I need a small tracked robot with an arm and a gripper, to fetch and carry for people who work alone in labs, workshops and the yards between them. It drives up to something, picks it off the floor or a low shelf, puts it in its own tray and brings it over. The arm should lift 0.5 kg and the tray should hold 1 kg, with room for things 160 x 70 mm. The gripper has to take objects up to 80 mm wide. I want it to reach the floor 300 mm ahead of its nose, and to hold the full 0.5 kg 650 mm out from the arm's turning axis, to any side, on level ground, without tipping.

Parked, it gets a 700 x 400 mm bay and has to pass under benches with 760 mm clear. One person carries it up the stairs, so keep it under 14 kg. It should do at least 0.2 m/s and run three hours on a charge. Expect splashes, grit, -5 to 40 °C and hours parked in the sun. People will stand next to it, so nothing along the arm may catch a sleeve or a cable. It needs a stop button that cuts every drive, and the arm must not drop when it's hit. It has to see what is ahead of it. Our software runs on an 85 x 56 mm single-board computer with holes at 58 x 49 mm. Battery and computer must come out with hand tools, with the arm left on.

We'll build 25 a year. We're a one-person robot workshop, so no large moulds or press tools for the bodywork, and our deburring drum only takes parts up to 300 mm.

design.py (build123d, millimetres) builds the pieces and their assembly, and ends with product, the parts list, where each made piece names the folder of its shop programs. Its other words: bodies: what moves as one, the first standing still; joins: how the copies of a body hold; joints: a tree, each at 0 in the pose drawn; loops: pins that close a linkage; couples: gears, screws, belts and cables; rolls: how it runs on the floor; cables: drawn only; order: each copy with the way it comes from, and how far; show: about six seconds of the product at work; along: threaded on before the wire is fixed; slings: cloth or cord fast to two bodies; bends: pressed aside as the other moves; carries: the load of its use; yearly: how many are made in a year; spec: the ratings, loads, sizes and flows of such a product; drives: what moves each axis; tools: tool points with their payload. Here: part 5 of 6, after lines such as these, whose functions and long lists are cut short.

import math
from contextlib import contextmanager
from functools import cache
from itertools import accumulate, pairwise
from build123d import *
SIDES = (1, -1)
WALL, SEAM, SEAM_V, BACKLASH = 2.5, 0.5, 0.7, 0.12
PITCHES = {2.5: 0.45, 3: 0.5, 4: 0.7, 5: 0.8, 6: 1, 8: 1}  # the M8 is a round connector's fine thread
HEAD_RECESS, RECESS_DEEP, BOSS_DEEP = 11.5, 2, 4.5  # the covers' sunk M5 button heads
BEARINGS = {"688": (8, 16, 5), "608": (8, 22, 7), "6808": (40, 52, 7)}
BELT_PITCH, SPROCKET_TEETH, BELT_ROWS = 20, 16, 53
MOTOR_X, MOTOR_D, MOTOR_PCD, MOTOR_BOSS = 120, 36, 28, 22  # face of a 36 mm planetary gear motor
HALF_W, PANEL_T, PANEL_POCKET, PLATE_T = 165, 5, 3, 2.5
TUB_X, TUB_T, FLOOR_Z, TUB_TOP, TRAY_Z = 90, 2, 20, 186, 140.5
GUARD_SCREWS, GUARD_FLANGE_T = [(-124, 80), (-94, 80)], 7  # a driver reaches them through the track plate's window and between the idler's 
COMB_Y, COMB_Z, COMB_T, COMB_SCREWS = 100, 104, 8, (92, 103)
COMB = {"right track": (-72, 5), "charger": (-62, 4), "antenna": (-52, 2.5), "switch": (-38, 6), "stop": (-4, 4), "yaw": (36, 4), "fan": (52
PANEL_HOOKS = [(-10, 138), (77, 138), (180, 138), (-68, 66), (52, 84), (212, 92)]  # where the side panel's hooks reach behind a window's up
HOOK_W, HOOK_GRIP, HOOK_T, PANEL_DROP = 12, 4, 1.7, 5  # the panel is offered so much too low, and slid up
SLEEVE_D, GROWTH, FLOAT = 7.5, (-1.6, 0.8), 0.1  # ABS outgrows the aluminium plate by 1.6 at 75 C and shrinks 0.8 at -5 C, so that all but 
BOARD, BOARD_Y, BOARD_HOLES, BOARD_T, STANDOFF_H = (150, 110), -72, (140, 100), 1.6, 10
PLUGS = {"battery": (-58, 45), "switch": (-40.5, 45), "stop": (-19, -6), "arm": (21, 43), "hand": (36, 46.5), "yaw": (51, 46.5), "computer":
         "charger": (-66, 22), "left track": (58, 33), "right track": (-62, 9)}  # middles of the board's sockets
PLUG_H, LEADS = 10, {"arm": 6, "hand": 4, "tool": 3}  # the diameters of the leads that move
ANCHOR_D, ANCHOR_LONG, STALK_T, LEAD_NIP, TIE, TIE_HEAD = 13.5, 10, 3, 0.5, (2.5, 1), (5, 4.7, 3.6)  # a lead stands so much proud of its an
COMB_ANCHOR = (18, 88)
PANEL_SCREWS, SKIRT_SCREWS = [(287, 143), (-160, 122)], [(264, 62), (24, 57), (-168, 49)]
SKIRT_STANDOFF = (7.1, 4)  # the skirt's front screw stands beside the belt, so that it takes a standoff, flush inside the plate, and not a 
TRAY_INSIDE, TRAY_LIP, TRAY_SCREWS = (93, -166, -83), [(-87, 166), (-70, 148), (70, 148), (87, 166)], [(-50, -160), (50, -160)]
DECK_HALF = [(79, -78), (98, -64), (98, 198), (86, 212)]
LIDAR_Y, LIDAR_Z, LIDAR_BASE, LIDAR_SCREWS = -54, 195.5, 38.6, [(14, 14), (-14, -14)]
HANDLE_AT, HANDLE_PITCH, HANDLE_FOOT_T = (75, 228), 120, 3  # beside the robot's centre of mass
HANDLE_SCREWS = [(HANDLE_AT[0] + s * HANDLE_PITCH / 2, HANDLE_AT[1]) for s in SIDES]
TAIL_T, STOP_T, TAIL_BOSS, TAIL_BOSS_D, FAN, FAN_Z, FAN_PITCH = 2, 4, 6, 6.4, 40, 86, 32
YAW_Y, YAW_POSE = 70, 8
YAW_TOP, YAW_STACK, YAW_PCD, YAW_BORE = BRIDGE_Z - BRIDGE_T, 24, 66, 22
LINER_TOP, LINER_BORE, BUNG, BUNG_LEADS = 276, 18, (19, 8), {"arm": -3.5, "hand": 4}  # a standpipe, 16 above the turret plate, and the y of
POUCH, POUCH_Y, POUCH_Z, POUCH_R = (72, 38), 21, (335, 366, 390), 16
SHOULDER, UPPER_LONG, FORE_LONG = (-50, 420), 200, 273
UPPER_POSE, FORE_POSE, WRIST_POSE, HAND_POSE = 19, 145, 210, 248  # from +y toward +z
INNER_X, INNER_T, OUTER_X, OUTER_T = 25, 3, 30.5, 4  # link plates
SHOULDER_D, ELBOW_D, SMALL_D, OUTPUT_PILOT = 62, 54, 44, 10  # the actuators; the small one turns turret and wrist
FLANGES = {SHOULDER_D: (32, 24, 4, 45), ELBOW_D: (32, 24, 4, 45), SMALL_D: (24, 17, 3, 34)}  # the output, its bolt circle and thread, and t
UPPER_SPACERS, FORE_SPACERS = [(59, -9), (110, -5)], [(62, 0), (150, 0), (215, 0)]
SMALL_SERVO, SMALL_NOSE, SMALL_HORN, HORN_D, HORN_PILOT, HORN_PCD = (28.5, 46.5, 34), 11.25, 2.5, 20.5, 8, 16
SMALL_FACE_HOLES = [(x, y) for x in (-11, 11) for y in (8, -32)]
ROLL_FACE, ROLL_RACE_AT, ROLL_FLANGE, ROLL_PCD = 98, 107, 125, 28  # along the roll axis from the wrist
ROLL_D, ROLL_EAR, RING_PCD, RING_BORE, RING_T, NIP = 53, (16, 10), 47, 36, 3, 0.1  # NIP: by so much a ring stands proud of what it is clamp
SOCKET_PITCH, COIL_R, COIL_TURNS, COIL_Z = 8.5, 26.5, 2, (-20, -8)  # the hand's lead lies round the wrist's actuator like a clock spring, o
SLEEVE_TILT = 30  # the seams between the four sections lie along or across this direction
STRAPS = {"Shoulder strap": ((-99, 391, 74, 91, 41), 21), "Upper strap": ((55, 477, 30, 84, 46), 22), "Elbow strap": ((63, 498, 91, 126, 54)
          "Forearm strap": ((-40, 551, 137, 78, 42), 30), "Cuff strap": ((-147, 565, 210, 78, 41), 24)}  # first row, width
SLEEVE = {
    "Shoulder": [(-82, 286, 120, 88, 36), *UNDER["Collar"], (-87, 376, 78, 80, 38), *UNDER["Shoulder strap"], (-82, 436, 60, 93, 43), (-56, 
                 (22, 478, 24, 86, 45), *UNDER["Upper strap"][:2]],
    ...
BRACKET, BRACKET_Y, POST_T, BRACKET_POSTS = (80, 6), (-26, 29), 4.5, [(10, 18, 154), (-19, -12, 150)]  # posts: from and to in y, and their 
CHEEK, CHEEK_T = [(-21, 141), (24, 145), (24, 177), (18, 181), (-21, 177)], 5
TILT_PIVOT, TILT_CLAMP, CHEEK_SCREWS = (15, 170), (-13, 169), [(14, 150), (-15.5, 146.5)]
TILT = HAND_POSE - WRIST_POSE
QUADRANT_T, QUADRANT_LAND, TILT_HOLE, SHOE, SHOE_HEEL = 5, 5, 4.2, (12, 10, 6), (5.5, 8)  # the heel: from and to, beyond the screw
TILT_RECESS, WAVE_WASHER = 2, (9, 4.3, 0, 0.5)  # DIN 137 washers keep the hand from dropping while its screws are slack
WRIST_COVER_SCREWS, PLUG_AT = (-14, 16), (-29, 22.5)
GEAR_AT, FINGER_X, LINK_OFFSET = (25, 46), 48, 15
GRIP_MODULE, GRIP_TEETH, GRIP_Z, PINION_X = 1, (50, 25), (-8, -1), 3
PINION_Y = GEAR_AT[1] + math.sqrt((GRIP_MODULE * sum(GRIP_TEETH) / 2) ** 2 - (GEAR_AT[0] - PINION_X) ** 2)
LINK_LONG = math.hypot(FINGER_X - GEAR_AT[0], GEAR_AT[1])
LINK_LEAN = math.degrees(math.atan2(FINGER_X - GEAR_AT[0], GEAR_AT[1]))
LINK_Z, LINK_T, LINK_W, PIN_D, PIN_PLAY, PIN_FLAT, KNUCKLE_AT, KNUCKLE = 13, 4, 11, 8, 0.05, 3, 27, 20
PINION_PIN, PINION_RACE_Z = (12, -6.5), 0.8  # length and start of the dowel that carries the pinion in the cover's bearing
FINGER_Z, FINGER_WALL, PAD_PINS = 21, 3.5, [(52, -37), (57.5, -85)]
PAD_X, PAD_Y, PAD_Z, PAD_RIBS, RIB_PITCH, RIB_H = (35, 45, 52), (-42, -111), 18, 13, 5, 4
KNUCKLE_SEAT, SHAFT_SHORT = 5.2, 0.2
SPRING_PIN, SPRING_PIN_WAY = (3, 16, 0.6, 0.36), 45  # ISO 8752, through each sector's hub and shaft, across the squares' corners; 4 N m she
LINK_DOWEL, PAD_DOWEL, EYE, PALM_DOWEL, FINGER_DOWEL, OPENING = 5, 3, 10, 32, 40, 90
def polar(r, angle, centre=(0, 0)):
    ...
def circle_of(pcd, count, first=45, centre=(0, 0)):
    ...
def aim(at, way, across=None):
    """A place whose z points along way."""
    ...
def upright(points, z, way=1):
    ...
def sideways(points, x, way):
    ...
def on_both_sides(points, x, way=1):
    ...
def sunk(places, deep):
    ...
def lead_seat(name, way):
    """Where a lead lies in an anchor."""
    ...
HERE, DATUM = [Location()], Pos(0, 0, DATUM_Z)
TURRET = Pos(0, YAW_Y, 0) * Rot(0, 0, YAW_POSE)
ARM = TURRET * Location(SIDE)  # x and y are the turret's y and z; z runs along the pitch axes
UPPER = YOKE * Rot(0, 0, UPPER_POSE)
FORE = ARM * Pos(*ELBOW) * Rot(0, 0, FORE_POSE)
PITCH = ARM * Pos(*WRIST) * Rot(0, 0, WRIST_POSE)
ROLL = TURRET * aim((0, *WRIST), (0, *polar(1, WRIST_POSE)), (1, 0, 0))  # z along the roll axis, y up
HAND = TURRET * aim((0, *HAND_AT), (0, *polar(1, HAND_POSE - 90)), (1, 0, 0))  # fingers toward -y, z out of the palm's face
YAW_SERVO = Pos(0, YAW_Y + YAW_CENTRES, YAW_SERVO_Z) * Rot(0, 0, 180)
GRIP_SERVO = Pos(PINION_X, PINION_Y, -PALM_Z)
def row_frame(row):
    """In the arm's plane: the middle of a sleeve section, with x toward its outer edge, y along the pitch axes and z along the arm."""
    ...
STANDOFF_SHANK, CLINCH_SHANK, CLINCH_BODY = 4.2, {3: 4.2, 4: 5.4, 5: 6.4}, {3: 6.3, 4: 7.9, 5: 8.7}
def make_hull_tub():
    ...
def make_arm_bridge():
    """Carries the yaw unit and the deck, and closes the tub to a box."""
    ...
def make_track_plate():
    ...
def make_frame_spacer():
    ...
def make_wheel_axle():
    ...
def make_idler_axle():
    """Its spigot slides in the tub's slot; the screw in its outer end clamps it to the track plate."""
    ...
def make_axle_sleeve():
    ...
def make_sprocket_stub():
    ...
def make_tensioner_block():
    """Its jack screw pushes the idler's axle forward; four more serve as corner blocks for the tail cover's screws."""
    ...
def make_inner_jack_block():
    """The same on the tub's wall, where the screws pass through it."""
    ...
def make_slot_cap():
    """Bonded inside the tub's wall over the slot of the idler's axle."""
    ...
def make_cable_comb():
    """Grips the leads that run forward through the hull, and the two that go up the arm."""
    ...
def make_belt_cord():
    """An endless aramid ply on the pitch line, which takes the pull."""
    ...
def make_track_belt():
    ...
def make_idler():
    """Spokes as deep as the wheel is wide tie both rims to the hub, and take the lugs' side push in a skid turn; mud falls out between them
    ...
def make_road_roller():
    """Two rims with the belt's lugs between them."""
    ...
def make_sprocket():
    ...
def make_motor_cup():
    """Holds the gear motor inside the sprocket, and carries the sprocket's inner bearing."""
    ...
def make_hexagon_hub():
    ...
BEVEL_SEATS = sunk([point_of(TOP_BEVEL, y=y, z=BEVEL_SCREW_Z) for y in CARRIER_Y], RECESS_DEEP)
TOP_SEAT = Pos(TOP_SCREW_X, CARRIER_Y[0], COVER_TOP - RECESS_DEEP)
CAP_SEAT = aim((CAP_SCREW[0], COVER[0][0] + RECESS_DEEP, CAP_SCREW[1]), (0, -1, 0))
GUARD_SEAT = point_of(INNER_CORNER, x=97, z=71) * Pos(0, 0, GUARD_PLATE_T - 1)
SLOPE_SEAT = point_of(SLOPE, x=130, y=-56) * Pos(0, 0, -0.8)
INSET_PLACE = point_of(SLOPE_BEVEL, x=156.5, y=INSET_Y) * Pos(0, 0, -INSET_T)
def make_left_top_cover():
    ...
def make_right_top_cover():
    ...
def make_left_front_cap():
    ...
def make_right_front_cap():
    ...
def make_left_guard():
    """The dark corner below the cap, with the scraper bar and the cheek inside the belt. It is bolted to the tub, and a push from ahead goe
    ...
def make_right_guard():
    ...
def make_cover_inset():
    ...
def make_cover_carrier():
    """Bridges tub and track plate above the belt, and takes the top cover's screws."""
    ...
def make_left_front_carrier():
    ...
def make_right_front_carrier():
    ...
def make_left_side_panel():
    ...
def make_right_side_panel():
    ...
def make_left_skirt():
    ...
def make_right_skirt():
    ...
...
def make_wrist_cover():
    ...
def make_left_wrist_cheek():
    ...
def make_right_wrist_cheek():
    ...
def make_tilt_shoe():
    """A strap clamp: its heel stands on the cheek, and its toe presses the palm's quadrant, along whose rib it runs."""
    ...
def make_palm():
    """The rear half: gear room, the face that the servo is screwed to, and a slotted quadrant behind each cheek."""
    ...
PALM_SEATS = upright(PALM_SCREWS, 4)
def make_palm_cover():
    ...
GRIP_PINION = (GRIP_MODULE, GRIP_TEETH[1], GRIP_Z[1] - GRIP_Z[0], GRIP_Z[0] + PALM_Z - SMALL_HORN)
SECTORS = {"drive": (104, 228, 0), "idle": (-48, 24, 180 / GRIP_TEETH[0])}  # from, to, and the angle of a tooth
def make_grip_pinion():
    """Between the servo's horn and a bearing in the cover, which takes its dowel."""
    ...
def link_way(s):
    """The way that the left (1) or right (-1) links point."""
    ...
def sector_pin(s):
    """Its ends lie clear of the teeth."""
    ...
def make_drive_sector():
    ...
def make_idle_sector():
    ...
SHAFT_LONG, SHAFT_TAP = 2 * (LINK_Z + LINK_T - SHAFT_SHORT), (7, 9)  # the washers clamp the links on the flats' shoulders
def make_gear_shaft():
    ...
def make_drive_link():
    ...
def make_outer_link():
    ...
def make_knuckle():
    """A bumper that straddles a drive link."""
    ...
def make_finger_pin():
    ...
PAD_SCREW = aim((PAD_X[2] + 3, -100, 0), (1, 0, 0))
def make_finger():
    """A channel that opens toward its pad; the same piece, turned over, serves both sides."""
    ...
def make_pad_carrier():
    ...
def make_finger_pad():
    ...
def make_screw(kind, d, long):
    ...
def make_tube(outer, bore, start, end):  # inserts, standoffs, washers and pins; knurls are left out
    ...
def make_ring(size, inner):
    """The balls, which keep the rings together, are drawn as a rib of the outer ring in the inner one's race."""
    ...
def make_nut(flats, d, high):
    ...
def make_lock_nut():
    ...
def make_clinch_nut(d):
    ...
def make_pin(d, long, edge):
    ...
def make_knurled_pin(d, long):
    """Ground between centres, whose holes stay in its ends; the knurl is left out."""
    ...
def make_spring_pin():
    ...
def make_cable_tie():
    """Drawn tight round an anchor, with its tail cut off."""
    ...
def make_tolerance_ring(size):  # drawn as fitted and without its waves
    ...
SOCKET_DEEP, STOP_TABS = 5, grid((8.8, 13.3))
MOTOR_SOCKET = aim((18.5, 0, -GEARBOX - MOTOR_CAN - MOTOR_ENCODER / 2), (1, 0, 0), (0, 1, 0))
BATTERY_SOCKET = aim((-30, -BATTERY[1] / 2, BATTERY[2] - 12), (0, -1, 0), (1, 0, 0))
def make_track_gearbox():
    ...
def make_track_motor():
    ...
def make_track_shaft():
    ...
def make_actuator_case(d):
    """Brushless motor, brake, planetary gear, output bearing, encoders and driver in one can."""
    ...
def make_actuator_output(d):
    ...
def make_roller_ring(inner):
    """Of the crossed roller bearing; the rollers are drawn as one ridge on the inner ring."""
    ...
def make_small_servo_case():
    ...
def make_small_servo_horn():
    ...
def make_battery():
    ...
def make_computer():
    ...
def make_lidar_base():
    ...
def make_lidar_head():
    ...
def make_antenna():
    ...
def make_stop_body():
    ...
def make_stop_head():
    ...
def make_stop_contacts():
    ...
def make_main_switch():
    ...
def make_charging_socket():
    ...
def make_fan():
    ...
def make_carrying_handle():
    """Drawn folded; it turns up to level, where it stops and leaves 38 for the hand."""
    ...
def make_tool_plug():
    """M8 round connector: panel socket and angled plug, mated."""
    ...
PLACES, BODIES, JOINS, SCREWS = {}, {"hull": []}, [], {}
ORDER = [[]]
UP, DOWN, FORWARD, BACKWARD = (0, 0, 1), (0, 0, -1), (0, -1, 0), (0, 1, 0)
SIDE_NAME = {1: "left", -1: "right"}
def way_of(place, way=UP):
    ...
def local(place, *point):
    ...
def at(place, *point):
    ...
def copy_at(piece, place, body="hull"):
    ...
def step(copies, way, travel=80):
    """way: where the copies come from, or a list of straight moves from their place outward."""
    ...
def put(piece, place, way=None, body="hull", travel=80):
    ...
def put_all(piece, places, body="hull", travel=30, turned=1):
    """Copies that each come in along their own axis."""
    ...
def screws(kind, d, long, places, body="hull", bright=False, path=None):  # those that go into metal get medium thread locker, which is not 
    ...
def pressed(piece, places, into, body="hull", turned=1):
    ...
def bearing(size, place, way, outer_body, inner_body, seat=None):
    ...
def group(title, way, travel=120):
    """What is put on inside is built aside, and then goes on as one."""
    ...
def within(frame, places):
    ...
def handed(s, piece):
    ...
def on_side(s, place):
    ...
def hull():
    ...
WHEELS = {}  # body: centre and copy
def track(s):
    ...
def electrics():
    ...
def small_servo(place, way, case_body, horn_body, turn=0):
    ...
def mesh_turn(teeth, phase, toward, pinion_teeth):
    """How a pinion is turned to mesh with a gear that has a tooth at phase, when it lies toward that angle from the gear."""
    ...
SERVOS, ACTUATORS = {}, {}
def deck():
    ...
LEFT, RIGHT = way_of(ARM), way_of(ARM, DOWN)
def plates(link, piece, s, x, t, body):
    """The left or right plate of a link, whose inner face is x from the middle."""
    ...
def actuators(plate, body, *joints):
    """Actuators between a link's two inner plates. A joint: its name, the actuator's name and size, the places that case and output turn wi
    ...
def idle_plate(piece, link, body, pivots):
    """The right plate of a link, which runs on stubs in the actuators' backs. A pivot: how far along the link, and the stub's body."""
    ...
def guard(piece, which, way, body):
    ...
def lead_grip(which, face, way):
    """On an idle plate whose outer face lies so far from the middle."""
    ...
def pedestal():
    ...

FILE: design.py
def arm():
    both = lambda link, points, x: within(link, upright(points, x) + upright(points, -x, -1))
    outer = OUTER_X + OUTER_T
    plates(UPPER, "Upper drive plate", 1, OUTER_X, OUTER_T, "upper arm")
    screws("button", 4, 10, within(UPPER, upright(output_bolts(SHOULDER_D), outer)), "upper arm")
    put_all("Upper spacer", within(UPPER, upright(UPPER_SPACERS, OUTER_X, -1)), "upper arm")
    screws("button", 4, 10, within(UPPER, upright(UPPER_SPACERS, outer)), "upper arm")
    with group("forearm", RIGHT):
        put("Forearm idle plate", FORE * Pos(0, 0, -INNER_X - INNER_T), body="forearm")
        lead_grip("elbow", INNER_X + INNER_T, LEFT)
        put_all("Forearm spacer", within(FORE, upright(FORE_SPACERS, -INNER_X)), "forearm")
        actuators("Forearm drive plate", "forearm", ("elbow", "Elbow", ELBOW_D, FORE, UPPER * Pos(UPPER_LONG, 0), "upper arm"), ("wrist", "Small", SMALL_D, FORE * Pos(FORE_LONG, 0), PITCH, "wrist"))
        screws("button", 4, 10, both(FORE, FORE_SPACERS, INNER_X + INNER_T), "forearm")
    screws("button", 4, 10, within(UPPER, upright(output_bolts(ELBOW_D, (UPPER_LONG, 0)), outer)), "upper arm")
    idle_plate("Upper idle plate", UPPER, "upper arm", [(0, "turret"), (UPPER_LONG, "forearm")])
    screws("button", 4, 10, within(UPPER, upright(UPPER_SPACERS, -outer, -1)), "upper arm")
    guard("Upper guard", "upper", 1, "upper arm")
    guard("Forearm guard", "forearm", 1, "forearm")
    plates(PITCH, "Wrist plate", 1, OUTER_X, OUTER_T, "wrist")
    screws("button", 3, 10, within(PITCH, upright(output_bolts(SMALL_D), outer)), "wrist")
    idle_plate("Wrist idle plate", PITCH, "wrist", [(0, "forearm")])
    lead_grip("wrist", outer, way_of(ROLL))
    on_axis, ahead = lambda z: ROLL * Pos(0, 0, z), way_of(ROLL)
    with group("roll unit", ahead):
        put("Roll housing", on_axis(ROLL_FACE), body="wrist")
        SERVOS["roll"] = small_servo(on_axis(ROLL_FACE) * Rot(0, 0, 180), way_of(ROLL, DOWN), "wrist", "flange")
        screws("button", 2.5, 6, within(ROLL, upright(ROLL_SERVO_HOLES, ROLL_FACE + ROLL_WEB)), "wrist")
        put("Roll hub", on_axis(ROLL_FACE + SMALL_HORN), ahead, "flange")
        step([copy_at(f"Roll bearing {ring} ring", on_axis(ROLL_RACE_AT), body) for ring, body in (("outer", "wrist"), ("inner", "flange"))], ahead, 40)
        put("Roll ring", on_axis(RACE_END), ahead, "wrist")
        screws("button", 2.5, 8, within(ROLL, upright(RING_HOLES, RACE_END + RING_T)), "wrist")
        put("Roll shaft", on_axis(ROLL_FOOT), ahead, "flange")
        screws("cap", 2.5, 16, within(ROLL, upright(circle_of(HORN_PCD, 4), ROLL_FOOT + ROLL_HEADS)), "flange")
    put("Cuff collar", CUFF, ahead, "wrist")
    screws("cap", 4, 10, within(CUFF, sunk(CUFF_SEATS, GUARD_SEAT_H)), "wrist")

def gripper():
    ahead, out, back = way_of(ROLL), way_of(HAND), way_of(HAND, DOWN)
    put("Wrist bracket", ROLL * Pos(0, 0, ROLL_FLANGE), ahead, "flange")
    screws("button", 3, 10, within(ROLL, upright(circle_of(ROLL_PCD, 4, 0), BRACKET_TOP)), "flange")
    put("Tool plug", ROLL * Pos(*PLUG_AT, BRACKET_TOP), ahead, "flange")
    pivot = lambda s, more=0: HAND * Pos(s * (GEAR_AT[0] + more), GEAR_AT[1]) * Rot(0, 0, link_way(s))
    toward = math.degrees(math.atan2(PINION_Y - GEAR_AT[1], PINION_X - GEAR_AT[0]))
    turn = mesh_turn(GRIP_TEETH[0], SECTORS["drive"][2], toward, GRIP_TEETH[1])
    shafts = {}
    with group("gripper", ahead):
        palm = put("Palm", HAND, body="hand")
        pressed("Insert M4x6", within(HAND, PALM_BOSSES), palm, "hand")
        SERVOS["grip"] = small_servo(HAND * GRIP_SERVO, back, "hand", "grip pinion", turn)
        screws("button", 2.5, 6, within(HAND, GRIP_SERVO_SEATS), "hand")
        horn = HAND * GRIP_SERVO * Pos(0, 0, SMALL_HORN) * Rot(0, 0, turn)
        with group("pinion", out):
            pinion = put("Grip pinion", horn, body="grip pinion")
            pressed("Dowel 8x12", [HAND * Pos(PINION_X, PINION_Y, PINION_PIN[1])], pinion, "grip pinion")
        screws("button", 2.5, 12, within(horn, upright(circle_of(HORN_PCD, 4), sum(GRIP_PINION[2:]))), "grip pinion")
        for s, piece in zip(SIDES, ("Drive sector", "Idle sector")):
            body = f"{SIDE_NAME[s]} link"
            with group(body, out):
                shafts[s] = put("Gear shaft", pivot(s) * Pos(0, 0, -SHAFT_LONG / 2) * Rot(0, 0, (1 + s) * SPRING_PIN_WAY), body=body)
                hub = HAND * Pos(s * GEAR_AT[0], GEAR_AT[1], GRIP_Z[0])
                sector, (pin,) = put(piece, hub, out, body), put_all("Spring pin 3x16", [hub * sector_pin(s)], body)
                JOINS.extend([pin, into, "press"] for into in (sector, shafts[s]))
            pressed(f"Knurled pin {LINK_DOWEL}x{PALM_DOWEL}", [pivot(s, LINK_OFFSET) * Pos(0, 0, -PALM_DOWEL / 2)], palm, "hand")
            put("Outer link", pivot(s, LINK_OFFSET), out, f"{SIDE_NAME[s]} outer link")
        with group("palm cover", out):
            bearing("688", HAND * Pos(PINION_X, PINION_Y, PINION_RACE_Z), back, "hand", "grip pinion", put("Palm cover", HAND, body="hand"))
        screws("tapping", 2.2, 13, within(HAND, PALM_SEATS + upright([NOSE_SCREW], -4, -1)), "hand")
        for s in SIDES:
            body, finger_body, hand = f"{SIDE_NAME[s]} link", f"{SIDE_NAME[s]} finger", HAND * Rot(0, 90 - 90 * s, 0)
            faces = [pivot(s) * Rot(turned, 0, 0) * Pos(0, 0, LINK_Z + LINK_T) for turned in (0, 180)]
            pressed("Drive link", sunk(faces, LINK_T), shafts[s], body)
            put_all("Washer M3", faces, body)
            screws("button", 3, 6, sunk(faces, -0.8), body)
            put_all("Knuckle", [face * Pos(KNUCKLE_AT, 0) * Rot(0, 0, 90 - 90 * s * k) for face, k in zip(faces, SIDES)], body)
            seats = [face * Pos(KNUCKLE_AT, 0, KNUCKLE_SEAT) for face in faces]
            put_all("Washer M4", seats, body)
            screws("button", 4, 10, sunk(seats, -0.8), body, bright=True)
            with group(finger_body, way_of(HAND, FORWARD)):
                finger = put("Finger", hand, body=finger_body)
                carrier = put("Pad carrier", hand, way_of(hand, (-1, 0, 0)), finger_body)
                pressed("Knurled pin 3x40", within(hand, upright(PAD_PINS, -20)), finger, finger_body)
                screws("tapping", 2.2, 9.5, [hand * PAD_SCREW], finger_body, bright=True)
                JOINS.append([put("Finger pad", hand, way_of(hand, (-1, 0, 0)), finger_body), carrier, "glue"])
            put("Finger pin", hand * Pos(FINGER_X, 0, 1.5 - FINGER_Z), out, finger_body)
            screws("button", 5, 6, [hand * place for z in SIDES for place in upright([(FINGER_X, 0)], z * (FINGER_Z - 1.5), z)], finger_body, bright=True)
            pressed(f"Knurled pin {LINK_DOWEL}x{FINGER_DOWEL}", [hand * Pos(FINGER_X + LINK_OFFSET, 0, -FINGER_DOWEL / 2)], finger, finger_body)
    for s in SIDES:
        put(handed(s, "wrist cheek"), ROLL * aim((s * CHEEK_X, 0, 0), (s, 0, 0), (0, s, 0)), way_of(ROLL, (s, 0, 0)), "flange")
    screws("button", 3, 8, within(ROLL, on_both_sides(CHEEK_SCREWS, CHEEK_X + CHEEK_T - 1.8)), "flange")
    floor = CHEEK_X + CHEEK_T - TILT_RECESS
    for point, body in ((TILT_PIVOT, "hand"), (TILT_CLAMP, "flange")):
        put_all("Wave washer M4", within(ROLL, on_both_sides([point], floor)), body)
    screws("button", 4, 10, within(ROLL, on_both_sides([TILT_PIVOT], floor + WAVE_WASHER[3])), "hand", bright=True)
    for s in SIDES:
        put("Tilt shoe", HAND * aim((s * (CHEEK_X - QUADRANT_T - SHOE[2]), *CLAMP_AT), (s, 0, 0), (0, *polar(1, CLAMP_WAY - 90 * s))), way_of(HAND, (0, *polar(1, CLAMP_WAY))), "flange", 30)
    screws("button", 4, 16, within(ROLL, on_both_sides([TILT_CLAMP], floor + WAVE_WASHER[3])), "flange", bright=True)
    put("Wrist cover", ROLL, way_of(ROLL, BACKWARD), "flange")
    screws("button", 2.5, 8, within(ROLL, WRIST_COVER_SEATS), "flange")


SLEEVE_ON = {"Shoulder": ("turret", "upper arm"), "Elbow": ("upper arm", "forearm"), "Forearm": ("forearm", "upper arm"), "Wrist": ("wrist", "forearm")}  # the link that a section is strapped to, and the one it folds toward
STRAP_ON = {"Shoulder strap": ("Shoulder", 1), "Upper strap": ("Elbow", 1), "Elbow strap": ("Elbow", -1), "Forearm strap": ("Forearm", 1), "Cuff strap": ("Wrist", -1)}  # its section, and the way it is wound
SLINGS = []


def sleeve():
    """The panels are sewn to a closed tube, which is drawn over the straight arm before the gripper goes on. Its elastic foot grips the turret's collar and three straps tie it to the links' formers; the other two only gather the cloth."""
    def laid(piece, place, body, how="tied"):
        ORDER[-1].append({"put": [copy_at(piece, place, body)], "in_place": how})
        return f"{piece}-1"

    panels = {section: [laid(handed(s, section.lower() + " panel"), ARM * Rot(0, 0, SLEEVE_TILT), links[0], "threaded") for s in SIDES] for section, links in SLEEVE_ON.items()}
    SLINGS.extend([panel, *links] for section, links in SLEEVE_ON.items() for panel in panels[section])
    JOINS.extend([*pair, "sew"] for pair in panels.values())
    JOINS.extend([*pair, "sew"] for one, other in pairwise(panels.values()) for pair in zip(one, other))
    for name, (section, way) in STRAP_ON.items():
        row, wide = STRAPS[name]
        band = laid(name, ARM * row_frame(row) * Pos(0, 0, wide / 2) * Rot(0, 90 - 90 * way, 0) * Pos(0, 0, -wide / 2), SLEEVE_ON[section][0])
        JOINS.extend([band, panel, "sew"] for panel in panels[section])
    pouch = put("Cable pouch", TURRET * Pos(0, POUCH_Y, POUCH_Z[0]), UP, "turret", 40)
    JOINS.extend([[pouch, "Plinth-1", "glue"], [laid("Pouch strap", TURRET * Pos(0, POUCH_Y, 350), "turret"), pouch, "sew"]])  # the pouch sits on self-adhesive hook and loop


def covers():
    for s in SIDES:
        mine = lambda seats: [on_side(s, seat) for seat in seats]
        put(handed(s, "top cover"), Location(), [(0, 0, 16), (90 * s, 0, 30)])
        screws("button", 5, 10, mine([*BEVEL_SEATS, TOP_SEAT]))
        with group(handed(s, "cap"), FORWARD):
            cap = put(handed(s, "front cap"), Location())
            pressed("Insert M4x4", mine(sunk([GUARD_SEAT], 1.7)), cap)
            put(handed(s, "guard"), Location(), DOWN, travel=100)
            screws("button", 4, 6, mine([GUARD_SEAT]))
            along_x = way_of(INSET_PLACE, (1, 0, 0))
            place = aim(on_side(s, INSET_PLACE).position, way_of(on_side(s, INSET_PLACE)), (s * along_x[0], *along_x[1:]))
            JOINS.append([put("Cover inset", place, way_of(place)), cap, "glue"])
        screws("button", 4, 12, sideways(GUARD_SCREWS, s * (TUB_X + GUARD_FLANGE_T), s))
        screws("button", 5, 10, mine([CAP_SEAT]))
        flank = aim((s * (HALF_W - PANEL_T), 0, 0), (s, 0, 0), (0, s, 0))
        with group(handed(s, "panel"), [(0, 0, -PANEL_DROP), (40 * s, 0, 0)]):
            panel = put(handed(s, "side panel"), flank)
            JOINS.extend([hook, panel, "glue"] for hook in step([copy_at("Panel hook", Pos(0, *point) * Rot(0, 0, 90 - 90 * s)) for point in PANEL_HOOKS], (-s, 0, 0), 20))
        put(handed(s, "skirt"), flank, (s, 0, 0))
        floating = PANEL_SCREWS[:-1] + SKIRT_SCREWS[:-1]
        put_all("Panel sleeve", sideways(floating, s * (HALF_W - PANEL_T), s))
        screws("button", 5, 8, sideways(PANEL_SCREWS[-1:], s * (HALF_W - RECESS_DEEP), s) + sideways(floating, s * (HALF_W - RECESS_DEEP + FLOAT), s))
        screws("button", 5, 6, sideways(SKIRT_SCREWS[-1:], s * (HALF_W - RECESS_DEEP), s))
    screws("tapping", 2.2, 9.5, [SLOPE_SEAT])
    put("Tray", Location(), UP)
    screws("tapping", 2.9, 13, upright(TRAY_SCREWS, TRAY_Z + WALL))
    for s in SIDES:
        put("Carrying handle", aim((s * DECK_HALF[1][0], *HANDLE_AT), (s, 0, 0), (0, s, 0)), (s, 0, 0))
        screws("button", 5, 20, sideways(HANDLE_SCREWS, s * (DECK_HALF[1][0] + HANDLE_FOOT_T), s))


hull()
for each_side in SIDES:
    track(each_side)
electrics()
deck()
covers()
pedestal()
arm()
sleeve()
gripper()


def copies(piece, shape):
    return [place * shape for place in PLACES[piece]]


if __name__ == "__main__":
    assembly = Compound(children=[
        *copies("Hull tub", make_hull_tub()),  # Hull tub
        *copies("Standoff M3", make_tube(STANDOFF_SHANK, 3, 0, STANDOFF_H)),  # Standoff M3
        *copies("Clinch nut M4", make_clinch_nut(4)),  # Clinch nut M4
        *copies("Clinch nut M3", make_clinch_nut(3)),  # Clinch nut M3
        *copies("Stud M4x10", make_pin(4, 10, 0.4)),  # Stud M4x10
        *copies("Slot cap", make_slot_cap()),  # Slot cap
        *copies("Chin", make_chin()),  # Chin
        *copies("Vent filter", make_vent_filter()),  # Vent filter
        *copies("Nose", make_nose()),  # Nose
        *copies("Cable comb", make_cable_comb()),  # Cable comb
        *copies("Cable tie", make_cable_tie()),  # Cable tie
        *copies("Tensioner block", make_tensioner_block()),  # Tensioner block
        *copies("Tail cover", make_tail_cover()),  # Tail cover
        *copies("Tail gasket", make_tail_gasket()),  # Tail gasket
        *copies("Stop button body", make_stop_body()),  # Stop button body
        *copies("Stop button head", make_stop_head()),  # Stop button head
        *copies("Stop button nut", make_tube(20, 16, 0, 4)),  # Stop button nut
        *copies("Stop button contacts", make_stop_contacts()),  # Stop button contacts
        *copies("Main switch", make_main_switch()),  # Main switch
        *copies("Charging socket", make_charging_socket()),  # Charging socket
        *copies("Charging socket nut", make_nut(14, 12, 4.3)),  # Charging socket nut
        *copies("Antenna", make_antenna()),  # Antenna
        *copies("Antenna nut", make_nut(8, 6.35, 2)),  # Antenna nut
        *copies("Fan", make_fan()),  # Fan
        *copies("Lock nut M3", make_lock_nut()),  # Lock nut M3
        *copies("Motor cup", make_motor_cup()),  # Motor cup
        *copies("Track gearbox", make_track_gearbox()),  # Track gearbox
        *copies("Track motor", make_track_motor()),  # Track motor
        *copies("Track motor shaft", make_track_shaft()),  # Track motor shaft
        *copies("Hexagon hub", make_hexagon_hub()),  # Hexagon hub
        *copies("Frame spacer", make_frame_spacer()),  # Frame spacer
        *copies("Wheel axle", make_wheel_axle()),  # Wheel axle
        *copies("Idler axle", make_idler_axle()),  # Idler axle
        *copies("Inner jack block", make_inner_jack_block()),  # Inner jack block
        *copies("Sprocket", make_sprocket()),  # Sprocket
        *copies("Tolerance ring 52", make_tolerance_ring("6808")),  # Tolerance ring 52
        *copies("Bearing 6808 outer ring", make_ring("6808", inner=False)),  # Bearing 6808 outer ring
        *copies("Bearing 6808 inner ring", make_ring("6808", inner=True)),  # Bearing 6808 inner ring
        *copies("Tolerance ring 22", make_tolerance_ring("608")),  # Tolerance ring 22
        *copies("Bearing 608 outer ring", make_ring("608", inner=False)),  # Bearing 608 outer ring
        *copies("Bearing 608 inner ring", make_ring("608", inner=True)),  # Bearing 608 inner ring
        *copies("Idler", make_idler()),  # Idler
        *copies("Road roller", make_road_roller()),  # Road roller
        *copies("Tolerance ring 16", make_tolerance_ring("688")),  # Tolerance ring 16
        *copies("Bearing 688 outer ring", make_ring("688", inner=False)),  # Bearing 688 outer ring
        *copies("Bearing 688 inner ring", make_ring("688", inner=True)),  # Bearing 688 inner ring
        *copies("Axle sleeve", make_axle_sleeve()),  # Axle sleeve
        *copies("Sprocket stub", make_sprocket_stub()),  # Sprocket stub
        *copies("Track belt", make_track_belt()),  # Track belt
        *copies("Belt cord", make_belt_cord()),  # Belt cord
        *copies("Cover carrier", make_cover_carrier()),  # Cover carrier
        *copies("Insert M5", make_tube(6, 5, -8, 0)),  # Insert M5
        *copies("Left front carrier", make_left_front_carrier()),  # Left front carrier
        *copies("Track plate", make_track_plate()),  # Track plate
        *copies("Clinch nut M5", make_clinch_nut(5)),  # Clinch nut M5
        *copies("Standoff M5", make_tube(SKIRT_STANDOFF[0], 5, 0, SKIRT_STANDOFF[1])),  # Standoff M5
        *copies("Right front carrier", make_right_front_carrier()),  # Right front carrier
        *copies("Power board", make_power_board()),  # Power board
        *copies("Service hatch", make_service_hatch()),  # Service hatch
        *copies("Service gasket", make_service_gasket()),  # Service gasket
        *copies("Computer", make_computer()),  # Computer
        *copies("Battery hatch", make_battery_hatch()),  # Battery hatch
        *copies("Battery gasket", make_battery_gasket()),  # Battery gasket
        *copies("Battery pad", make_battery_pad()),  # Battery pad
        *copies("Battery", make_battery()),  # Battery
        *copies("Battery clamp", make_battery_clamp()),  # Battery clamp
        *copies("Deck band", make_deck_band()),  # Deck band
        *copies("Tray gasket", make_tray_gasket()),  # Tray gasket
        *copies("Lidar carrier", make_lidar_carrier()),  # Lidar carrier
        *copies("Lidar base", make_lidar_base()),  # Lidar base
        *copies("Lidar head", make_lidar_head()),  # Lidar head
        *copies("Arm bridge", make_arm_bridge()),  # Arm bridge
        *copies("Yaw housing", make_yaw_housing()),  # Yaw housing
        *copies("Outer race spacer", make_outer_race_spacer()),  # Outer race spacer
        *copies("Inner race spacer", make_inner_race_spacer()),  # Inner race spacer
        *copies("Yaw spindle", make_yaw_spindle()),  # Yaw spindle
        *copies("Yaw gear", make_yaw_gear()),  # Yaw gear
        *copies("Harness liner", make_harness_liner()),  # Harness liner
        *copies("Harness bung", make_harness_bung()),  # Harness bung
        *copies("Yaw post", make_yaw_post()),  # Yaw post
        *copies("Yaw servo plate", make_yaw_servo_plate()),  # Yaw servo plate
        *copies("Small actuator case", make_actuator_case(SMALL_D)),  # Small actuator case
        *copies("Small actuator output", make_actuator_output(SMALL_D)),  # Small actuator output
        *copies("Yaw pinion", make_yaw_pinion()),  # Yaw pinion
        *copies("Deck", make_deck()),  # Deck
        *copies("Left top cover", make_left_top_cover()),  # Left top cover
        *copies("Left front cap", make_left_front_cap()),  # Left front cap
        *copies("Insert M4x4", make_tube(5, 4, -4, 0)),  # Insert M4x4
        *copies("Left guard", make_left_guard()),  # Left guard
        *copies("Cover inset", make_cover_inset()),  # Cover inset
        *copies("Left skirt", make_left_skirt()),  # Left skirt
        *copies("Left side panel", make_left_side_panel()),  # Left side panel
        *copies("Panel hook", make_panel_hook()),  # Panel hook
        *copies("Panel sleeve", make_panel_sleeve()),  # Panel sleeve
        *copies("Right top cover", make_right_top_cover()),  # Right top cover
        *copies("Right front cap", make_right_front_cap()),  # Right front cap
        *copies("Right guard", make_right_guard()),  # Right guard
        *copies("Right skirt", make_right_skirt()),  # Right skirt
        *copies("Right side panel", make_right_side_panel()),  # Right side panel
        *copies("Tray", make_tray()),  # Tray
        *copies("Carrying handle", make_carrying_handle()),  # Carrying handle
        *copies("Turret plate", make_turret_plate()),  # Turret plate
        *copies("Yoke block", make_yoke_block()),  # Yoke block
        *copies("Idle cheek", make_idle_cheek()),  # Idle cheek
        *copies("Shoulder actuator case", make_actuator_case(SHOULDER_D)),  # Shoulder actuator case
        *copies("Shoulder actuator output", make_actuator_output(SHOULDER_D)),  # Shoulder actuator output
        *copies("Drive cheek", make_drive_cheek()),  # Drive cheek
        *copies("Turret collar", make_turret_collar()),  # Turret collar
        *copies("Plinth", make_plinth()),  # Plinth
        *copies("Front shroud", make_front_shroud()),  # Front shroud
        *copies("Shroud inset", make_shroud_inset()),  # Shroud inset
        *copies("Shroud hood", make_shroud_hood()),  # Shroud hood
        *copies("Rear shroud", make_rear_shroud()),  # Rear shroud
        *copies("Rear inset", make_rear_inset()),  # Rear inset
        *copies("Washer M6", make_tube(12, 6.4, 0, 1.6)),  # Washer M6
        *copies("Upper drive plate", make_upper_drive_plate()),  # Upper drive plate
        *copies("Upper spacer", make_upper_spacer()),  # Upper spacer
        *copies("Forearm idle plate", make_forearm_idle_plate()),  # Forearm idle plate
        *copies("Elbow lead grip", make_elbow_lead_grip()),  # Elbow lead grip
        *copies("Forearm spacer", make_forearm_spacer()),  # Forearm spacer
        *copies("Elbow actuator case", make_actuator_case(ELBOW_D)),  # Elbow actuator case
        *copies("Elbow actuator output", make_actuator_output(ELBOW_D)),  # Elbow actuator output
        *copies("Forearm drive plate", make_forearm_drive_plate()),  # Forearm drive plate
        *copies("Pivot stub", make_pivot_stub()),  # Pivot stub
        *copies("Upper idle plate", make_upper_idle_plate()),  # Upper idle plate
        *copies("Upper guard", make_upper_guard()),  # Upper guard
        *copies("Forearm guard", make_forearm_guard()),  # Forearm guard
        *copies("Wrist plate", make_wrist_plate()),  # Wrist plate
        *copies("Wrist idle plate", make_wrist_idle_plate()),  # Wrist idle plate
        *copies("Wrist lead grip", make_wrist_lead_grip()),  # Wrist lead grip
        *copies("Roll housing", make_roll_housing()),  # Roll housing
        *copies("Small servo case", make_small_servo_case()),  # Small servo case
        *copies("Small servo horn", make_small_servo_horn()),  # Small servo horn
        *copies("Roll hub", make_roll_hub()),  # Roll hub
        *copies("Roll bearing outer ring", make_roller_ring(inner=False)),  # Roll bearing outer ring
        *copies("Roll bearing inner ring", make_roller_ring(inner=True)),  # Roll bearing inner ring
        *copies("Roll ring", make_roll_ring()),  # Roll ring
        *copies("Roll shaft", make_roll_shaft()),  # Roll shaft
        *copies("Cuff collar", make_cuff_collar()),  # Cuff collar
        *copies("Left shoulder panel", make_left_shoulder_panel()),  # Left shoulder panel
        *copies("Right shoulder panel", make_right_shoulder_panel()),  # Right shoulder panel
        *copies("Left elbow panel", make_left_elbow_panel()),  # Left elbow panel
        *copies("Right elbow panel", make_right_elbow_panel()),  # Right elbow panel
        *copies("Left forearm panel", make_left_forearm_panel()),  # Left forearm panel
        *copies("Right forearm panel", make_right_forearm_panel()),  # Right forearm panel
        *copies("Left wrist panel", make_left_wrist_panel()),  # Left wrist panel
        *copies("Right wrist panel", make_right_wrist_panel()),  # Right wrist panel
        *copies("Shoulder strap", make_shoulder_strap()),  # Shoulder strap
        *copies("Upper strap", make_upper_strap()),  # Upper strap
        *copies("Elbow strap", make_elbow_strap()),  # Elbow strap
        *copies("Forearm strap", make_forearm_strap()),  # Forearm strap
        *copies("Cuff strap", make_cuff_strap()),  # Cuff strap
        *copies("Cable pouch", make_cable_pouch()),  # Cable pouch
        *copies("Pouch strap", make_pouch_strap()),  # Pouch strap
        *copies("Wrist bracket", make_wrist_bracket()),  # Wrist bracket
        *copies("Tool plug", make_tool_plug()),  # Tool plug
        *copies("Palm", make_palm()),  # Palm
        *copies("Insert M4x6", make_tube(5, 4, -6, 0)),  # Insert M4x6
        *copies("Grip pinion", make_grip_pinion()),  # Grip pinion
        *copies("Dowel 8x12", make_pin(HORN_PILOT, PINION_PIN[0], 0.8)),  # Dowel 8x12
        *copies("Gear shaft", make_gear_shaft()),  # Gear shaft
        *copies("Drive sector", make_drive_sector()),  # Drive sector
        *copies("Spring pin 3x16", make_spring_pin()),  # Spring pin 3x16
        *copies("Knurled pin 5x32", make_knurled_pin(LINK_DOWEL, PALM_DOWEL)),  # Knurled pin 5x32
        *copies("Outer link", make_outer_link()),  # Outer link
        *copies("Idle sector", make_idle_sector()),  # Idle sector
        *copies("Palm cover", make_palm_cover()),  # Palm cover
        *copies("Drive link", make_drive_link()),  # Drive link
        *copies("Washer M3", make_tube(9, 3.2, 0, 0.8)),  # Washer M3
        *copies("Knuckle", make_knuckle()),  # Knuckle
        *copies("Washer M4", make_tube(9, 4.3, 0, 0.8)),  # Washer M4
        *copies("Finger", make_finger()),  # Finger
        *copies("Pad carrier", make_pad_carrier()),  # Pad carrier
        *copies("Knurled pin 3x40", make_knurled_pin(PAD_DOWEL, FINGER_DOWEL)),  # Knurled pin 3x40
        *copies("Finger pad", make_finger_pad()),  # Finger pad
        *copies("Finger pin", make_finger_pin()),  # Finger pin
        *copies("Knurled pin 5x40", make_knurled_pin(LINK_DOWEL, FINGER_DOWEL)),  # Knurled pin 5x40
        *copies("Left wrist cheek", make_left_wrist_cheek()),  # Left wrist cheek
        *copies("Right wrist cheek", make_right_wrist_cheek()),  # Right wrist cheek
        *copies("Wave washer M4", make_tube(*WAVE_WASHER)),  # Wave washer M4
        *copies("Tilt shoe", make_tilt_shoe()),  # Tilt shoe
        *copies("Wrist cover", make_wrist_cover()),  # Wrist cover
        *copies("Bright button screw M4x10", make_screw("button", 4, 10)),  # Bright button screw M4x10
        *copies("Bright button screw M4x16", make_screw("button", 4, 16)),  # Bright button screw M4x16
        *copies("Bright button screw M5x6", make_screw("button", 5, 6)),  # Bright button screw M5x6
        *copies("Bright cap screw M6x25", make_screw("cap", 6, 25)),  # Bright cap screw M6x25
        *copies("Bright tapping screw 2.2x9.5", make_screw("tapping", 2.2, 9.5)),  # Bright tapping screw 2.2x9.5
        *copies("Button screw M2.5x12", make_screw("button", 2.5, 12)),  # Button screw M2.5x12
        *copies("Button screw M2.5x6", make_screw("button", 2.5, 6)),  # Button screw M2.5x6
        *copies("Button screw M2.5x8", make_screw("button", 2.5, 8)),  # Button screw M2.5x8
        *copies("Button screw M3x10", make_screw("button", 3, 10)),  # Button screw M3x10
        *copies("Button screw M3x12", make_screw("button", 3, 12)),  # Button screw M3x12
        *copies("Button screw M3x16", make_screw("button", 3, 16)),  # Button screw M3x16
        *copies("Button screw M3x6", make_screw("button", 3, 6)),  # Button screw M3x6
        *copies("Button screw M3x8", make_screw("button", 3, 8)),  # Button screw M3x8
        *copies("Button screw M4x10", make_screw("button", 4, 10)),  # Button screw M4x10
        *copies("Button screw M4x12", make_screw("button", 4, 12)),  # Button screw M4x12
        *copies("Button screw M4x6", make_screw("button", 4, 6)),  # Button screw M4x6
        *copies("Button screw M4x8", make_screw("button", 4, 8)),  # Button screw M4x8
        *copies("Button screw M5x10", make_screw("button", 5, 10)),  # Button screw M5x10
        *copies("Button screw M5x16", make_screw("button", 5, 16)),  # Button screw M5x16
        *copies("Button screw M5x20", make_screw("button", 5, 20)),  # Button screw M5x20
        *copies("Button screw M5x6", make_screw("button", 5, 6)),  # Button screw M5x6
        *copies("Button screw M5x8", make_screw("button", 5, 8)),  # Button screw M5x8
        *copies("Cap screw M2.5x16", make_screw("cap", 2.5, 16)),  # Cap screw M2.5x16
        *copies("Cap screw M3x14", make_screw("cap", 3, 14)),  # Cap screw M3x14
        *copies("Cap screw M3x25", make_screw("cap", 3, 25)),  # Cap screw M3x25
        *copies("Cap screw M3x8", make_screw("cap", 3, 8)),  # Cap screw M3x8
        *copies("Cap screw M4x10", make_screw("cap", 4, 10)),  # Cap screw M4x10
        *copies("Cap screw M6x8", make_screw("cap", 6, 8)),  # Cap screw M6x8
        *copies("Set screw M4x25", make_screw("set", 4, 25)),  # Set screw M4x25
        *copies("Set screw M5x6", make_screw("set", 5, 6)),  # Set screw M5x6
        *copies("Tapping screw 2.2x13", make_screw("tapping", 2.2, 13)),  # Tapping screw 2.2x13
        *copies("Tapping screw 2.2x9.5", make_screw("tapping", 2.2, 9.5)),  # Tapping screw 2.2x9.5
        *copies("Tapping screw 2.9x13", make_screw("tapping", 2.9, 13)),  # Tapping screw 2.9x13
        *copies("Tapping screw 2.9x9.5", make_screw("tapping", 2.9, 9.5)),  # Tapping screw 2.9x9.5
    ])

# ================================================================ the product
OLIVE, CHARCOAL, BLACK, CLOTH = "#67734b paint", "#3a3b3e paint", "#2b2c2f paint", "#272728 fabric"
ANODISED = "#2b2c2f anodised"
PLATE, SHEET, NYLON = "aluminium 6061-T6", "aluminium 5052-H32", "PA12"
both_hands = lambda *pieces: [handed(s, piece) for piece in pieces for s in SIDES]

MADE = [  # material, finish, pieces
    (SHEET, ANODISED, ["Hull tub", "Arm bridge"]),
    (PLATE, ANODISED, ["Track plate", "Yaw servo plate", "Turret plate", "Drive cheek", "Idle cheek", "Upper drive plate", "Upper idle plate", "Forearm drive plate", "Forearm idle plate", "Wrist plate",
                       "Wrist idle plate", "Roll housing", "Roll ring", "Wrist bracket", "Tilt shoe", "Drive link", *both_hands("wrist cheek")]),
    (PLATE, "aluminium", ["Frame spacer", "Axle sleeve", "Panel sleeve", "Tensioner block", "Inner jack block", "Motor cup", "Hexagon hub", "Yaw housing", "Yaw spindle", "Yaw post", "Outer race spacer", "Inner race spacer", "Yoke block",
                          "Upper spacer", "Forearm spacer", "Roll hub", "Roll shaft"]),
    ("aluminium 7075-T6", "aluminium", ["Wheel axle", "Idler axle", "Drive sector", "Idle sector"]),
    ("aluminium 7075-T6", "#4a4a46 anodised", ["Yaw gear", "Yaw pinion"]),
    ("stainless steel 303", "stainless steel", ["Sprocket stub", "Pivot stub"]),
    ("steel C45", "blackened steel", ["Gear shaft", "Finger pin"]),
    ("brass C360", "brass", ["Grip pinion"]),
    (NYLON, OLIVE, [*both_hands("top cover", "front cap"), "Nose", "Deck", "Tail cover", "Front shroud", "Shroud hood", "Rear shroud"]),
    (NYLON, CHARCOAL, [*both_hands("guard"), "Chin", "Tray", "Deck band", "Plinth", "Cover inset", "Shroud inset", "Rear inset"]),
    (NYLON, BLACK, ["Palm", "Palm cover", "Wrist cover", "Finger", "Knuckle"]),
    (NYLON, "#2b2c2f plastic", ["Sprocket", "Idler", "Road roller", "Cover carrier", *both_hands("front carrier"), "Battery hatch", "Service hatch", "Battery clamp", "Cable comb", "Lidar carrier", "Harness liner", "Turret collar",
                                  "Upper guard", "Forearm guard", "Cuff collar", "Outer link", "Pad carrier", "Panel hook", "Slot cap", "Elbow lead grip", "Wrist lead grip"]),
    ("ABS", OLIVE, both_hands("side panel")),
    ("ABS", CHARCOAL, both_hands("skirt")),
    ("rubber NR", "black rubber", ["Track belt", "Finger pad"]),
    ("fabric", CLOTH, [*both_hands(*[section.lower() + " panel" for section in SLEEVE]), "Cable pouch"]),  # stretch nylon; cut flat, sewn, and steam-set over a pad
    ("fabric", "#333335 fabric", [*STRAPS, "Pouch strap"]),
    ("felt", "black felt", ["Vent filter"]),
    ("foam", "black foam", ["Battery pad", "Battery gasket", "Service gasket", "Harness bung"]),  # closed-cell EPDM
    ("FR4", "green", ["Power board"]),
]


def tapped(places, d, deep):
    return [{"male": False, "d": d, "pitch": PITCHES[d], "from": local(place), "to": local(place, 0, 0, -deep)} for place in places]


def thread(male, d, pitch, start, end):
    return [{"male": male, "d": d, "pitch": pitch, "from": [0, 0, start], "to": [0, 0, end]}]


def unit(name, **parts):
    """The parts of one bought unit: finish, material, grams and threads of each."""
    return {part.replace("_", " "): {"bought": name, "finish": finish, "material": material, "grams": grams, **({"threads": threads[0]} if threads else {})} for part, (finish, material, grams, *threads) in parts.items()}


def actuator_unit(piece, d, rating, case_grams, output_grams):
    case = tapped(upright(case_bolts(d, True), INNER_X) + upright(case_bolts(d, False), -INNER_X, -1), 3, 7) + tapped(upright([(0, 0)], -INNER_X, -1), 5, 12)
    return unit(f"brushless servo actuator {d} mm, {rating}, spring brake, two encoders, CAN driver",
                **{f"{piece}_actuator_case": (ANODISED, "aluminium", case_grams, case), f"{piece}_actuator_output": ("steel", "steel", output_grams, tapped(upright(output_bolts(d), OUTER_X), FLANGES[d][2], 8))})


BOUGHT = {
    **{name: {"bought": {"button": "ISO7380 M", "cap": "ISO4762 M", "set": "ISO4026 M", "tapping": "TAPPING "}[kind] + f"{d}x{long}", "finish": "stainless steel" if bright else "blackened steel"} for name, (kind, d, long, bright) in SCREWS.items()},
    **{f"Bearing {size} {ring} ring": {"bought": f"BEARING {size}"} for size in ("688", "608") for ring in ("outer", "inner")},
    **{name: {"bought": size} for name, size in {
        "Standoff M3": "STANDOFF M3x10", "Standoff M5": "STANDOFF M5x4", "Stud M4x10": "STUD M4x10", "Dowel 8x12": "ISO2338 8x12", "Clinch nut M3": "CLINCH M3", "Clinch nut M4": "CLINCH M4", "Clinch nut M5": "CLINCH M5", "Lock nut M3": "ISO10511 M3",
        "Insert M5": "INSERT M5x8", "Insert M4x4": "INSERT M4x4", "Insert M4x6": "INSERT M4x6", "Washer M4": "ISO7089 M4", "Wave washer M4": "DIN137 M4", "Washer M6": "ISO7089 M6"}.items()},
    **{f"Knurled pin {d}x{long}": {"bought": f"hardened knurled pin {d} x {long}, with centre holes, straight knurl on 4 mm of one end", "finish": "stainless steel", "material": "stainless steel 420", "grams": grams}
       for d, long, grams in ((LINK_DOWEL, PALM_DOWEL, 4.9), (LINK_DOWEL, FINGER_DOWEL, 6.1), (PAD_DOWEL, 40, 2.2))},
    **{f"Tolerance ring {BEARINGS[size][1]}": {"bought": "tolerance ring for a housing, {1} x {2}".format(*BEARINGS[size]), "finish": "stainless steel", "material": "stainless spring steel 301", "grams": grams}
       for size, grams in (("688", 0.4), ("608", 0.9), ("6808", 2.8))},
    **unit("crossed roller bearing 25 x 41 x 8, split outer ring, 3.83 kN", Roll_bearing_outer_ring=("ground steel", "bearing steel", 29), Roll_bearing_inner_ring=("ground steel", "bearing steel", 21)),
    **unit(f"endless woven aramid band, {BELT_ROWS * BELT_PITCH} x 48 x 0.6", Belt_cord=("black fabric", "aramid fabric", 25)),
    **unit("self-adhesive closed-cell EPDM foam tape 5 x 3, 470 long", Tail_gasket=("black foam", "foam", 1)),
    **unit("self-adhesive closed-cell EPDM foam tape 5 x 3, 260 long", Tray_gasket=("black foam", "foam", 0.6)),
    "Spring pin 3x16": {"bought": "slotted spring pin ISO 8752 3 x 16, heavy duty, 6.32 kN", "material": "spring steel", "finish": "oiled spring steel", "grams": 0.528, "flexible": True},
    "Cable tie": {"bought": "cable tie 2.5 x 100, nylon, 80 N", "material": "pa66", "finish": "black nylon", "grams": 0.3, "flexible": True},
    **unit("large washer M3, ISO 7093, 3.2 x 9 x 0.8", Washer_M3=("blackened steel", "steel", 0.35)),
    **unit("thin section ball bearing 6808-2RS, 40 x 52 x 7, radial, 3.4 kN", Bearing_6808_outer_ring=("ground steel", "bearing steel", 18.6), Bearing_6808_inner_ring=("ground steel", "bearing steel", 13.3)),
    **unit("planetary gear motor 36 mm with encoder and six-pole socket, 24 V, 100:1, 60 rpm, 3 N m at 1.15 A", Track_gearbox=("steel", "steel and zinc", 182, tapped(upright(circle_of(MOTOR_PCD, 4), 0), 3, 7)),
           Track_motor=("grey zinc steel", "zinc steel", 227), Track_motor_shaft=("steel", "steel C45", 11)),
    **actuator_unit("Shoulder", SHOULDER_D, "24 V 40 W, 100:1 planetary, 15 N m rated, 36 N m peak", 440, 60),
    **actuator_unit("Elbow", ELBOW_D, "24 V 25 W, 100:1 planetary, 9 N m rated, 20 N m peak", 300, 60),
    **actuator_unit("Small", SMALL_D, "24 V 12 W, 100:1 planetary, 4.5 N m rated, 10 N m peak, output bearing for 500 N radial", 190, 30),
    **unit("bus servo 10 to 14.8 V, 29 x 47 x 34, 350:1, 4.8 N m stall at 14.8 V and 2.7 A, absolute encoder, current sensing",
           Small_servo_case=(ANODISED, "aluminium", 76, tapped(upright(SMALL_FACE_HOLES, 0), 2.5, 5)),
           Small_servo_horn=("aluminium", "aluminium", 6, tapped(upright(circle_of(HORN_PCD, 4), SMALL_HORN), 2.5, 5))),
    **unit("lithium-ion battery pack 6S3P, 22.2 V 9 Ah, with protection board and thermistor", Battery=("blue plastic", "cells in shrink sleeve", 900)),
    **unit("single-board computer 85 x 56 with radio, 5 V 7 W", Computer=("green", "FR4", 55)),
    **unit("scanning lidar, 5 V 1 W, 12 m", Lidar_base=("black plastic", "ABS", 25, tapped(upright(LIDAR_SCREWS, 0, -1), 2.5, 7.5)), Lidar_head=("#10151c plastic", "PC", 22)),
    **unit("whip antenna 2.4 GHz, 163 long, bulkhead mount", Antenna=("black plastic", "TPE on brass", 35, thread(True, 6.35, 0.706, -13, -1)), Antenna_nut=("brass", "brass", 0.5, thread(False, 6.35, 0.706, 0, 2))),
    **unit("latching mushroom stop switch, M16 bush, 2 NC, 24 V 3 A", Stop_button_body=("black plastic", "pa6", 5, thread(True, 16, 1, -9.5, -0.5)), Stop_button_head=("red plastic", "pa6", 6),
           Stop_button_nut=("grey plastic", "pa6", 1.5, thread(False, 16, 1, 0, 4)), Stop_button_contacts=("grey plastic", "pa6", 5)),
    **unit("round rocker switch, hole 23, on-off, 16 A 250 V", Main_switch=("black plastic", "pa6", 8.5)),
    **unit("barrel charging jack 5.5 x 2.5 with M12 bush, 30 V 5 A", Charging_socket=("black plastic", "pa6", 2.6, thread(True, 12, 1, -14, 0)), Charging_socket_nut=("nickel", "brass", 2, thread(False, 12, 1, 0, 4.3))),
    **unit("axial fan 40 x 40 x 10, 5 V 1 W, 11 m3/h", Fan=("black plastic", "pbt, glass-filled", 17)),
    **unit("folding handle, aluminium, 120 between its M5 screws, stops at 90 degrees, 300 N", Carrying_handle=(ANODISED, "aluminium", 52)),
    **unit("round connector M8, 4 pole, panel socket with angled plug, 30 V 4 A", Tool_plug=("nickel", "brass", 12, thread(True, 8, 1, -BRACKET[1], 0))),
}


def hinge(name, on, moves, place, span=None):
    return {"name": name, "type": "hinge", "on": on, "moves": moves, "at": at(place), "axis": way_of(place), **({"range": span} if span else {})}


def link_turn(opening):
    return math.degrees(math.asin((FINGER_X - GEAR_AT[0] + opening / 2 - PAD_X[0]) / LINK_LONG)) - LINK_LEAN


ELBOW_BEND, WRIST_BEND, GRIP_RANGE = FORE_POSE - UPPER_POSE, WRIST_POSE - FORE_POSE, [link_turn(0.4), link_turn(OPENING)]
JOINTS = [
    *[{"name": body, "type": "hinge", "on": "hull", "moves": body, "at": centre, "axis": [1, 0, 0]} for body, (centre, _) in WHEELS.items()],
    hinge("yaw", "hull", "turret", TURRET * Pos(0, 0, YAW_TOP), [-150 - YAW_POSE, 150 - YAW_POSE]),
    hinge("yaw pinion", "hull", "yaw pinion", YAW_SERVO),
    hinge("shoulder", "turret", "upper arm", UPPER, [90 - 75 - UPPER_POSE, 90 + 110 - UPPER_POSE]),
    hinge("elbow", "upper arm", "forearm", FORE, [-ELBOW_BEND, 145 - ELBOW_BEND]),
    hinge("wrist pitch", "forearm", "wrist", PITCH, [-100 - WRIST_BEND, 100 - WRIST_BEND]),
    hinge("wrist roll", "wrist", "flange", ROLL * Pos(0, 0, ROLL_FLANGE), [-90, 90]),
    {**hinge("hand tilt", "flange", "hand", ROLL * aim((0, *TILT_PIVOT), (1, 0, 0)), [-TILT, 0]), "holds_by": ["Palm-1", "Left wrist cheek-1"]},
    hinge("grip", "hand", "left link", HAND * Pos(*GEAR_AT), GRIP_RANGE),
    hinge("right link", "hand", "right link", HAND * Pos(-GEAR_AT[0], GEAR_AT[1])),
    hinge("grip pinion", "hand", "grip pinion", HAND * GRIP_SERVO),
    *[hinge(f"{side} finger", f"{side} link", f"{side} finger", HAND * Pos(s * FINGER_X, 0)) for s, side in SIDE_NAME.items()],
    *[hinge(f"{side} outer link", "hand", f"{side} outer link", HAND * Pos(s * OUTER_AT[0], OUTER_AT[1])) for s, side in SIDE_NAME.items()],
]


def seat(piece, number=1):
    """A copy's body, and its place above the datum."""
    return next(body for body, names in BODIES.items() if f"{piece}-{number}" in names), DATUM.inverse() * PLACES[piece][number - 1]


def lead(piece, place, number=1, deep=SOCKET_DEEP):
    """Where a cable leaves a socket or terminal: its floor and its mouth."""
    body, frame = seat(piece, number)
    return [(body, frame * place * Pos(0, 0, z), True) for z in (-deep, 1)]


def board_lead(name):
    return lead("Power board", Pos(*PLUGS[name], BOARD_T + PLUG_H), deep=PLUG_H)


def terminals(piece, behind, tab=(0, 0)):
    return lead(piece, aim((*tab, -behind), DOWN), deep=0)[:1]


def via(body, frame, *points):
    return [(body, frame * Pos(*point), False) for point in points]


def in_hull(*points):
    return via("hull", Location(), *points)


def gripped(body, place, long):
    """Straight through a grip that lies along the place's z."""
    return [(body, place * Pos(0, 0, z) * Rot(180, 0, 0), True) for z in (-1, long + 1)]


def anchored(which, k, way=1):
    """Straight through a seat of an anchor, from its stalk to its tie (1) or back (-1)."""
    body, frame, place, seats = ANCHORS[which]
    return gripped(body, frame * place * Pos(*lead_seat(*seats[k]), ANCHOR_LONG * (way < 0)) * Rot(90 - 90 * way, 0, 0), ANCHOR_LONG)


def in_bung(name):
    return gripped("turret", TURRET * Pos(0, BUNG_LEADS[name], LINER_TOP - BUNG[1]), BUNG[1])


def bend(radius, centre, first, last):
    """Points along a lead's anticlockwise turn."""
    return [polar(radius, way, centre) for way in range(first, last + 1, 30)]


def round_comb(x):
    """The loop behind the comb, which gives as the turret turns."""
    return in_hull(*[(x, y, z) for y, z in bend(22, (COMB_Y + 7, COMB_ANCHOR[1] + 22), -60, 90)])


def over_well(y):
    """The slack loop in the pouch."""
    return [(-x, y, z) for x, z in bend(23, (0, 355), 0, 180)]


def wrist_coil(steps=13):
    """From the forearm's outer side round the wrist's actuator to the wrist's."""
    turn, (first, last) = 360 * COIL_TURNS + WRIST_BEND, COIL_Z
    return [stop for k in range(steps + 1) for stop in via("forearm" if 2 * k < steps else "wrist", FORE, (*polar(COIL_R, turn * k / steps - 90, (FORE_LONG, 0)), first + (last - first) * k / steps))]


def combed(name, start, behind_comb, before_comb, end=None, finish="black rubber"):
    """A lead from the rear of the hull, which the comb holds on its way to the board."""
    x, d = COMB[name]
    grip = gripped("hull", aim((x, COMB_Y + COMB_T / 2, COMB_Z), FORWARD), COMB_T)
    return cable(d, start, [*in_hull(*behind_comb), *grip, *in_hull(*before_comb)], end or board_lead(name), finish)


def cable(d, start, between, end, finish="black rubber"):
    """It leaves both ends square, and bends evenly through the points between."""
    stops = [*start, *between, *reversed(end)]
    through = []
    for k, (body, place, square) in enumerate(stops):
        if square:
            way = way_of(place, UP if k < len(start) else DOWN)
        else:
            before, after = place.position - stops[k - 1][1].position, stops[k + 1][1].position - place.position
            way = [round(v, 4) for v in (before / before.length ** 2 + after / after.length ** 2).normalized()]
        through.append([body, at(place), way])
    return {"d": d, "finish": finish, "through": through}


# Rails, all on the power board; with every drive at its peak the pack gives 14.2 A:
#   battery   22.2 V from the 6S pack, through a 15 A fuse and the main switch; the charging jack feeds it through a 3 A fuse and a diode
#   drives    22.2 V, 13.6 A, behind two 16 A relays in series, which close once 10 ohms have filled the capacitors; each coil hangs on its own contact of the stop button (2 A fuse) and on the controller
#             when either drops, all eight drives lose their supply, and the brakes of turret, shoulder, elbow and wrist close
#   14.4 V    2.05 A, 3 A fuse, step-down converter on the drive rail: after a stop only their gears' friction holds roll and grip, and the jaws can be pulled open; at 19 V the arm sets its load down
#   5 V       3 A, step-down converter on the battery rail: computer, lidar, fan
#   3.3 V     0.3 A, regulator on 5 V: controller, tilt sensor, bus transceivers, track encoders
# Drivers, inputs and cables; the currents are the limits that are set in the drivers, and give the peak torques:
#   track motors and encoders   an H-bridge each, 1.5 A, and the controller's timers; a six-core lead each
#   yaw                         own driver, brake and absolute encoder, 1.3 A; 3 A fuse; lead of 4 x 0.25 mm2 with drive rail and CAN
#   shoulder, elbow and wrist   own drivers, brakes and absolute encoders, 4, 2.5 and 1.3 A; 10 A fuse; a chain of 2 x 0.75 mm2 and a CAN pair, from socket to socket
#   roll and grip servos        own drivers and encoders, 0.85 and 1.2 A; a lead of their own, 4 x 0.25 mm2 with 14.4 V and RS-485 (clamped by a TVS array at its socket), to the roll servo, and on through the tool plug
#   stop button: four cores;  switch, fan, charging jack: two cores;  computer: 5 V, serial line and the tilt sensor's I2C;  lidar: USB lead;  antenna: coaxial lead
# No two sockets of different voltage or pin order take the same plug, and each has its name and voltage printed beside it.
# Leads that move are tied to an anchor before each plug. Between anchors they have, and need over the whole range: shoulder 329 and 303, elbow 159 and 149, wrist 492 and 471.
# From the tilt sensor and the joints' angles, the computer draws the arm in whenever the robot is within 10 degrees of tipping.
CABLES = [
    cable(6, lead("Battery", BATTERY_SOCKET), in_hull((-24, 96, 68), (6, 74, 74), (16, 48, 78), (0, 25, 80), (-42, 12, 82), (-57, -20, 72)), board_lead("battery"), "red rubber"),  # long enough for the pack to drop out
    combed("switch", terminals("Main switch", 25), [(-20, 230, 118)], [(-40, 40, 104), (-40.5, -14, 84)], finish="red rubber"),
    combed("stop", terminals("Stop button contacts", 34, STOP_TABS[1]), [(36, 236, 132), (12, 170, 110)], [(-9, 30, 101), (-17, -56, 82)]),
    combed("charger", terminals("Charging socket", 18.5), [(-58, 230, 116)], [(-64, 30, 102), (-67, -34, 80)]),
    combed("fan", lead("Fan", aim((14, -FAN / 2, -5), FORWARD), deep=0), [(18, 296, 120), (40, 230, 114)], [(55, 40, 96), (59, -12, 66)]),
    combed("left track", lead("Track motor", MOTOR_SOCKET, 1), [(20, 230, 100), (52, 170, 104)], [(66, 40, 98), (62, -22, 74)]),
    combed("right track", lead("Track motor", MOTOR_SOCKET, 2), [(-20, 231, 100), (-60, 170, 102)], [(-76, 30, 98), (-74, -44, 74)]),
    cable(4, lead("Computer", Pos(-28, 24.5, BOARD_T + 8.5), deep=0), in_hull((-24, 57, 63), (-2, 0, 64), (5, -33, 69), (25, -44, 68)), board_lead("computer")),  # long enough for its hatch to drop out
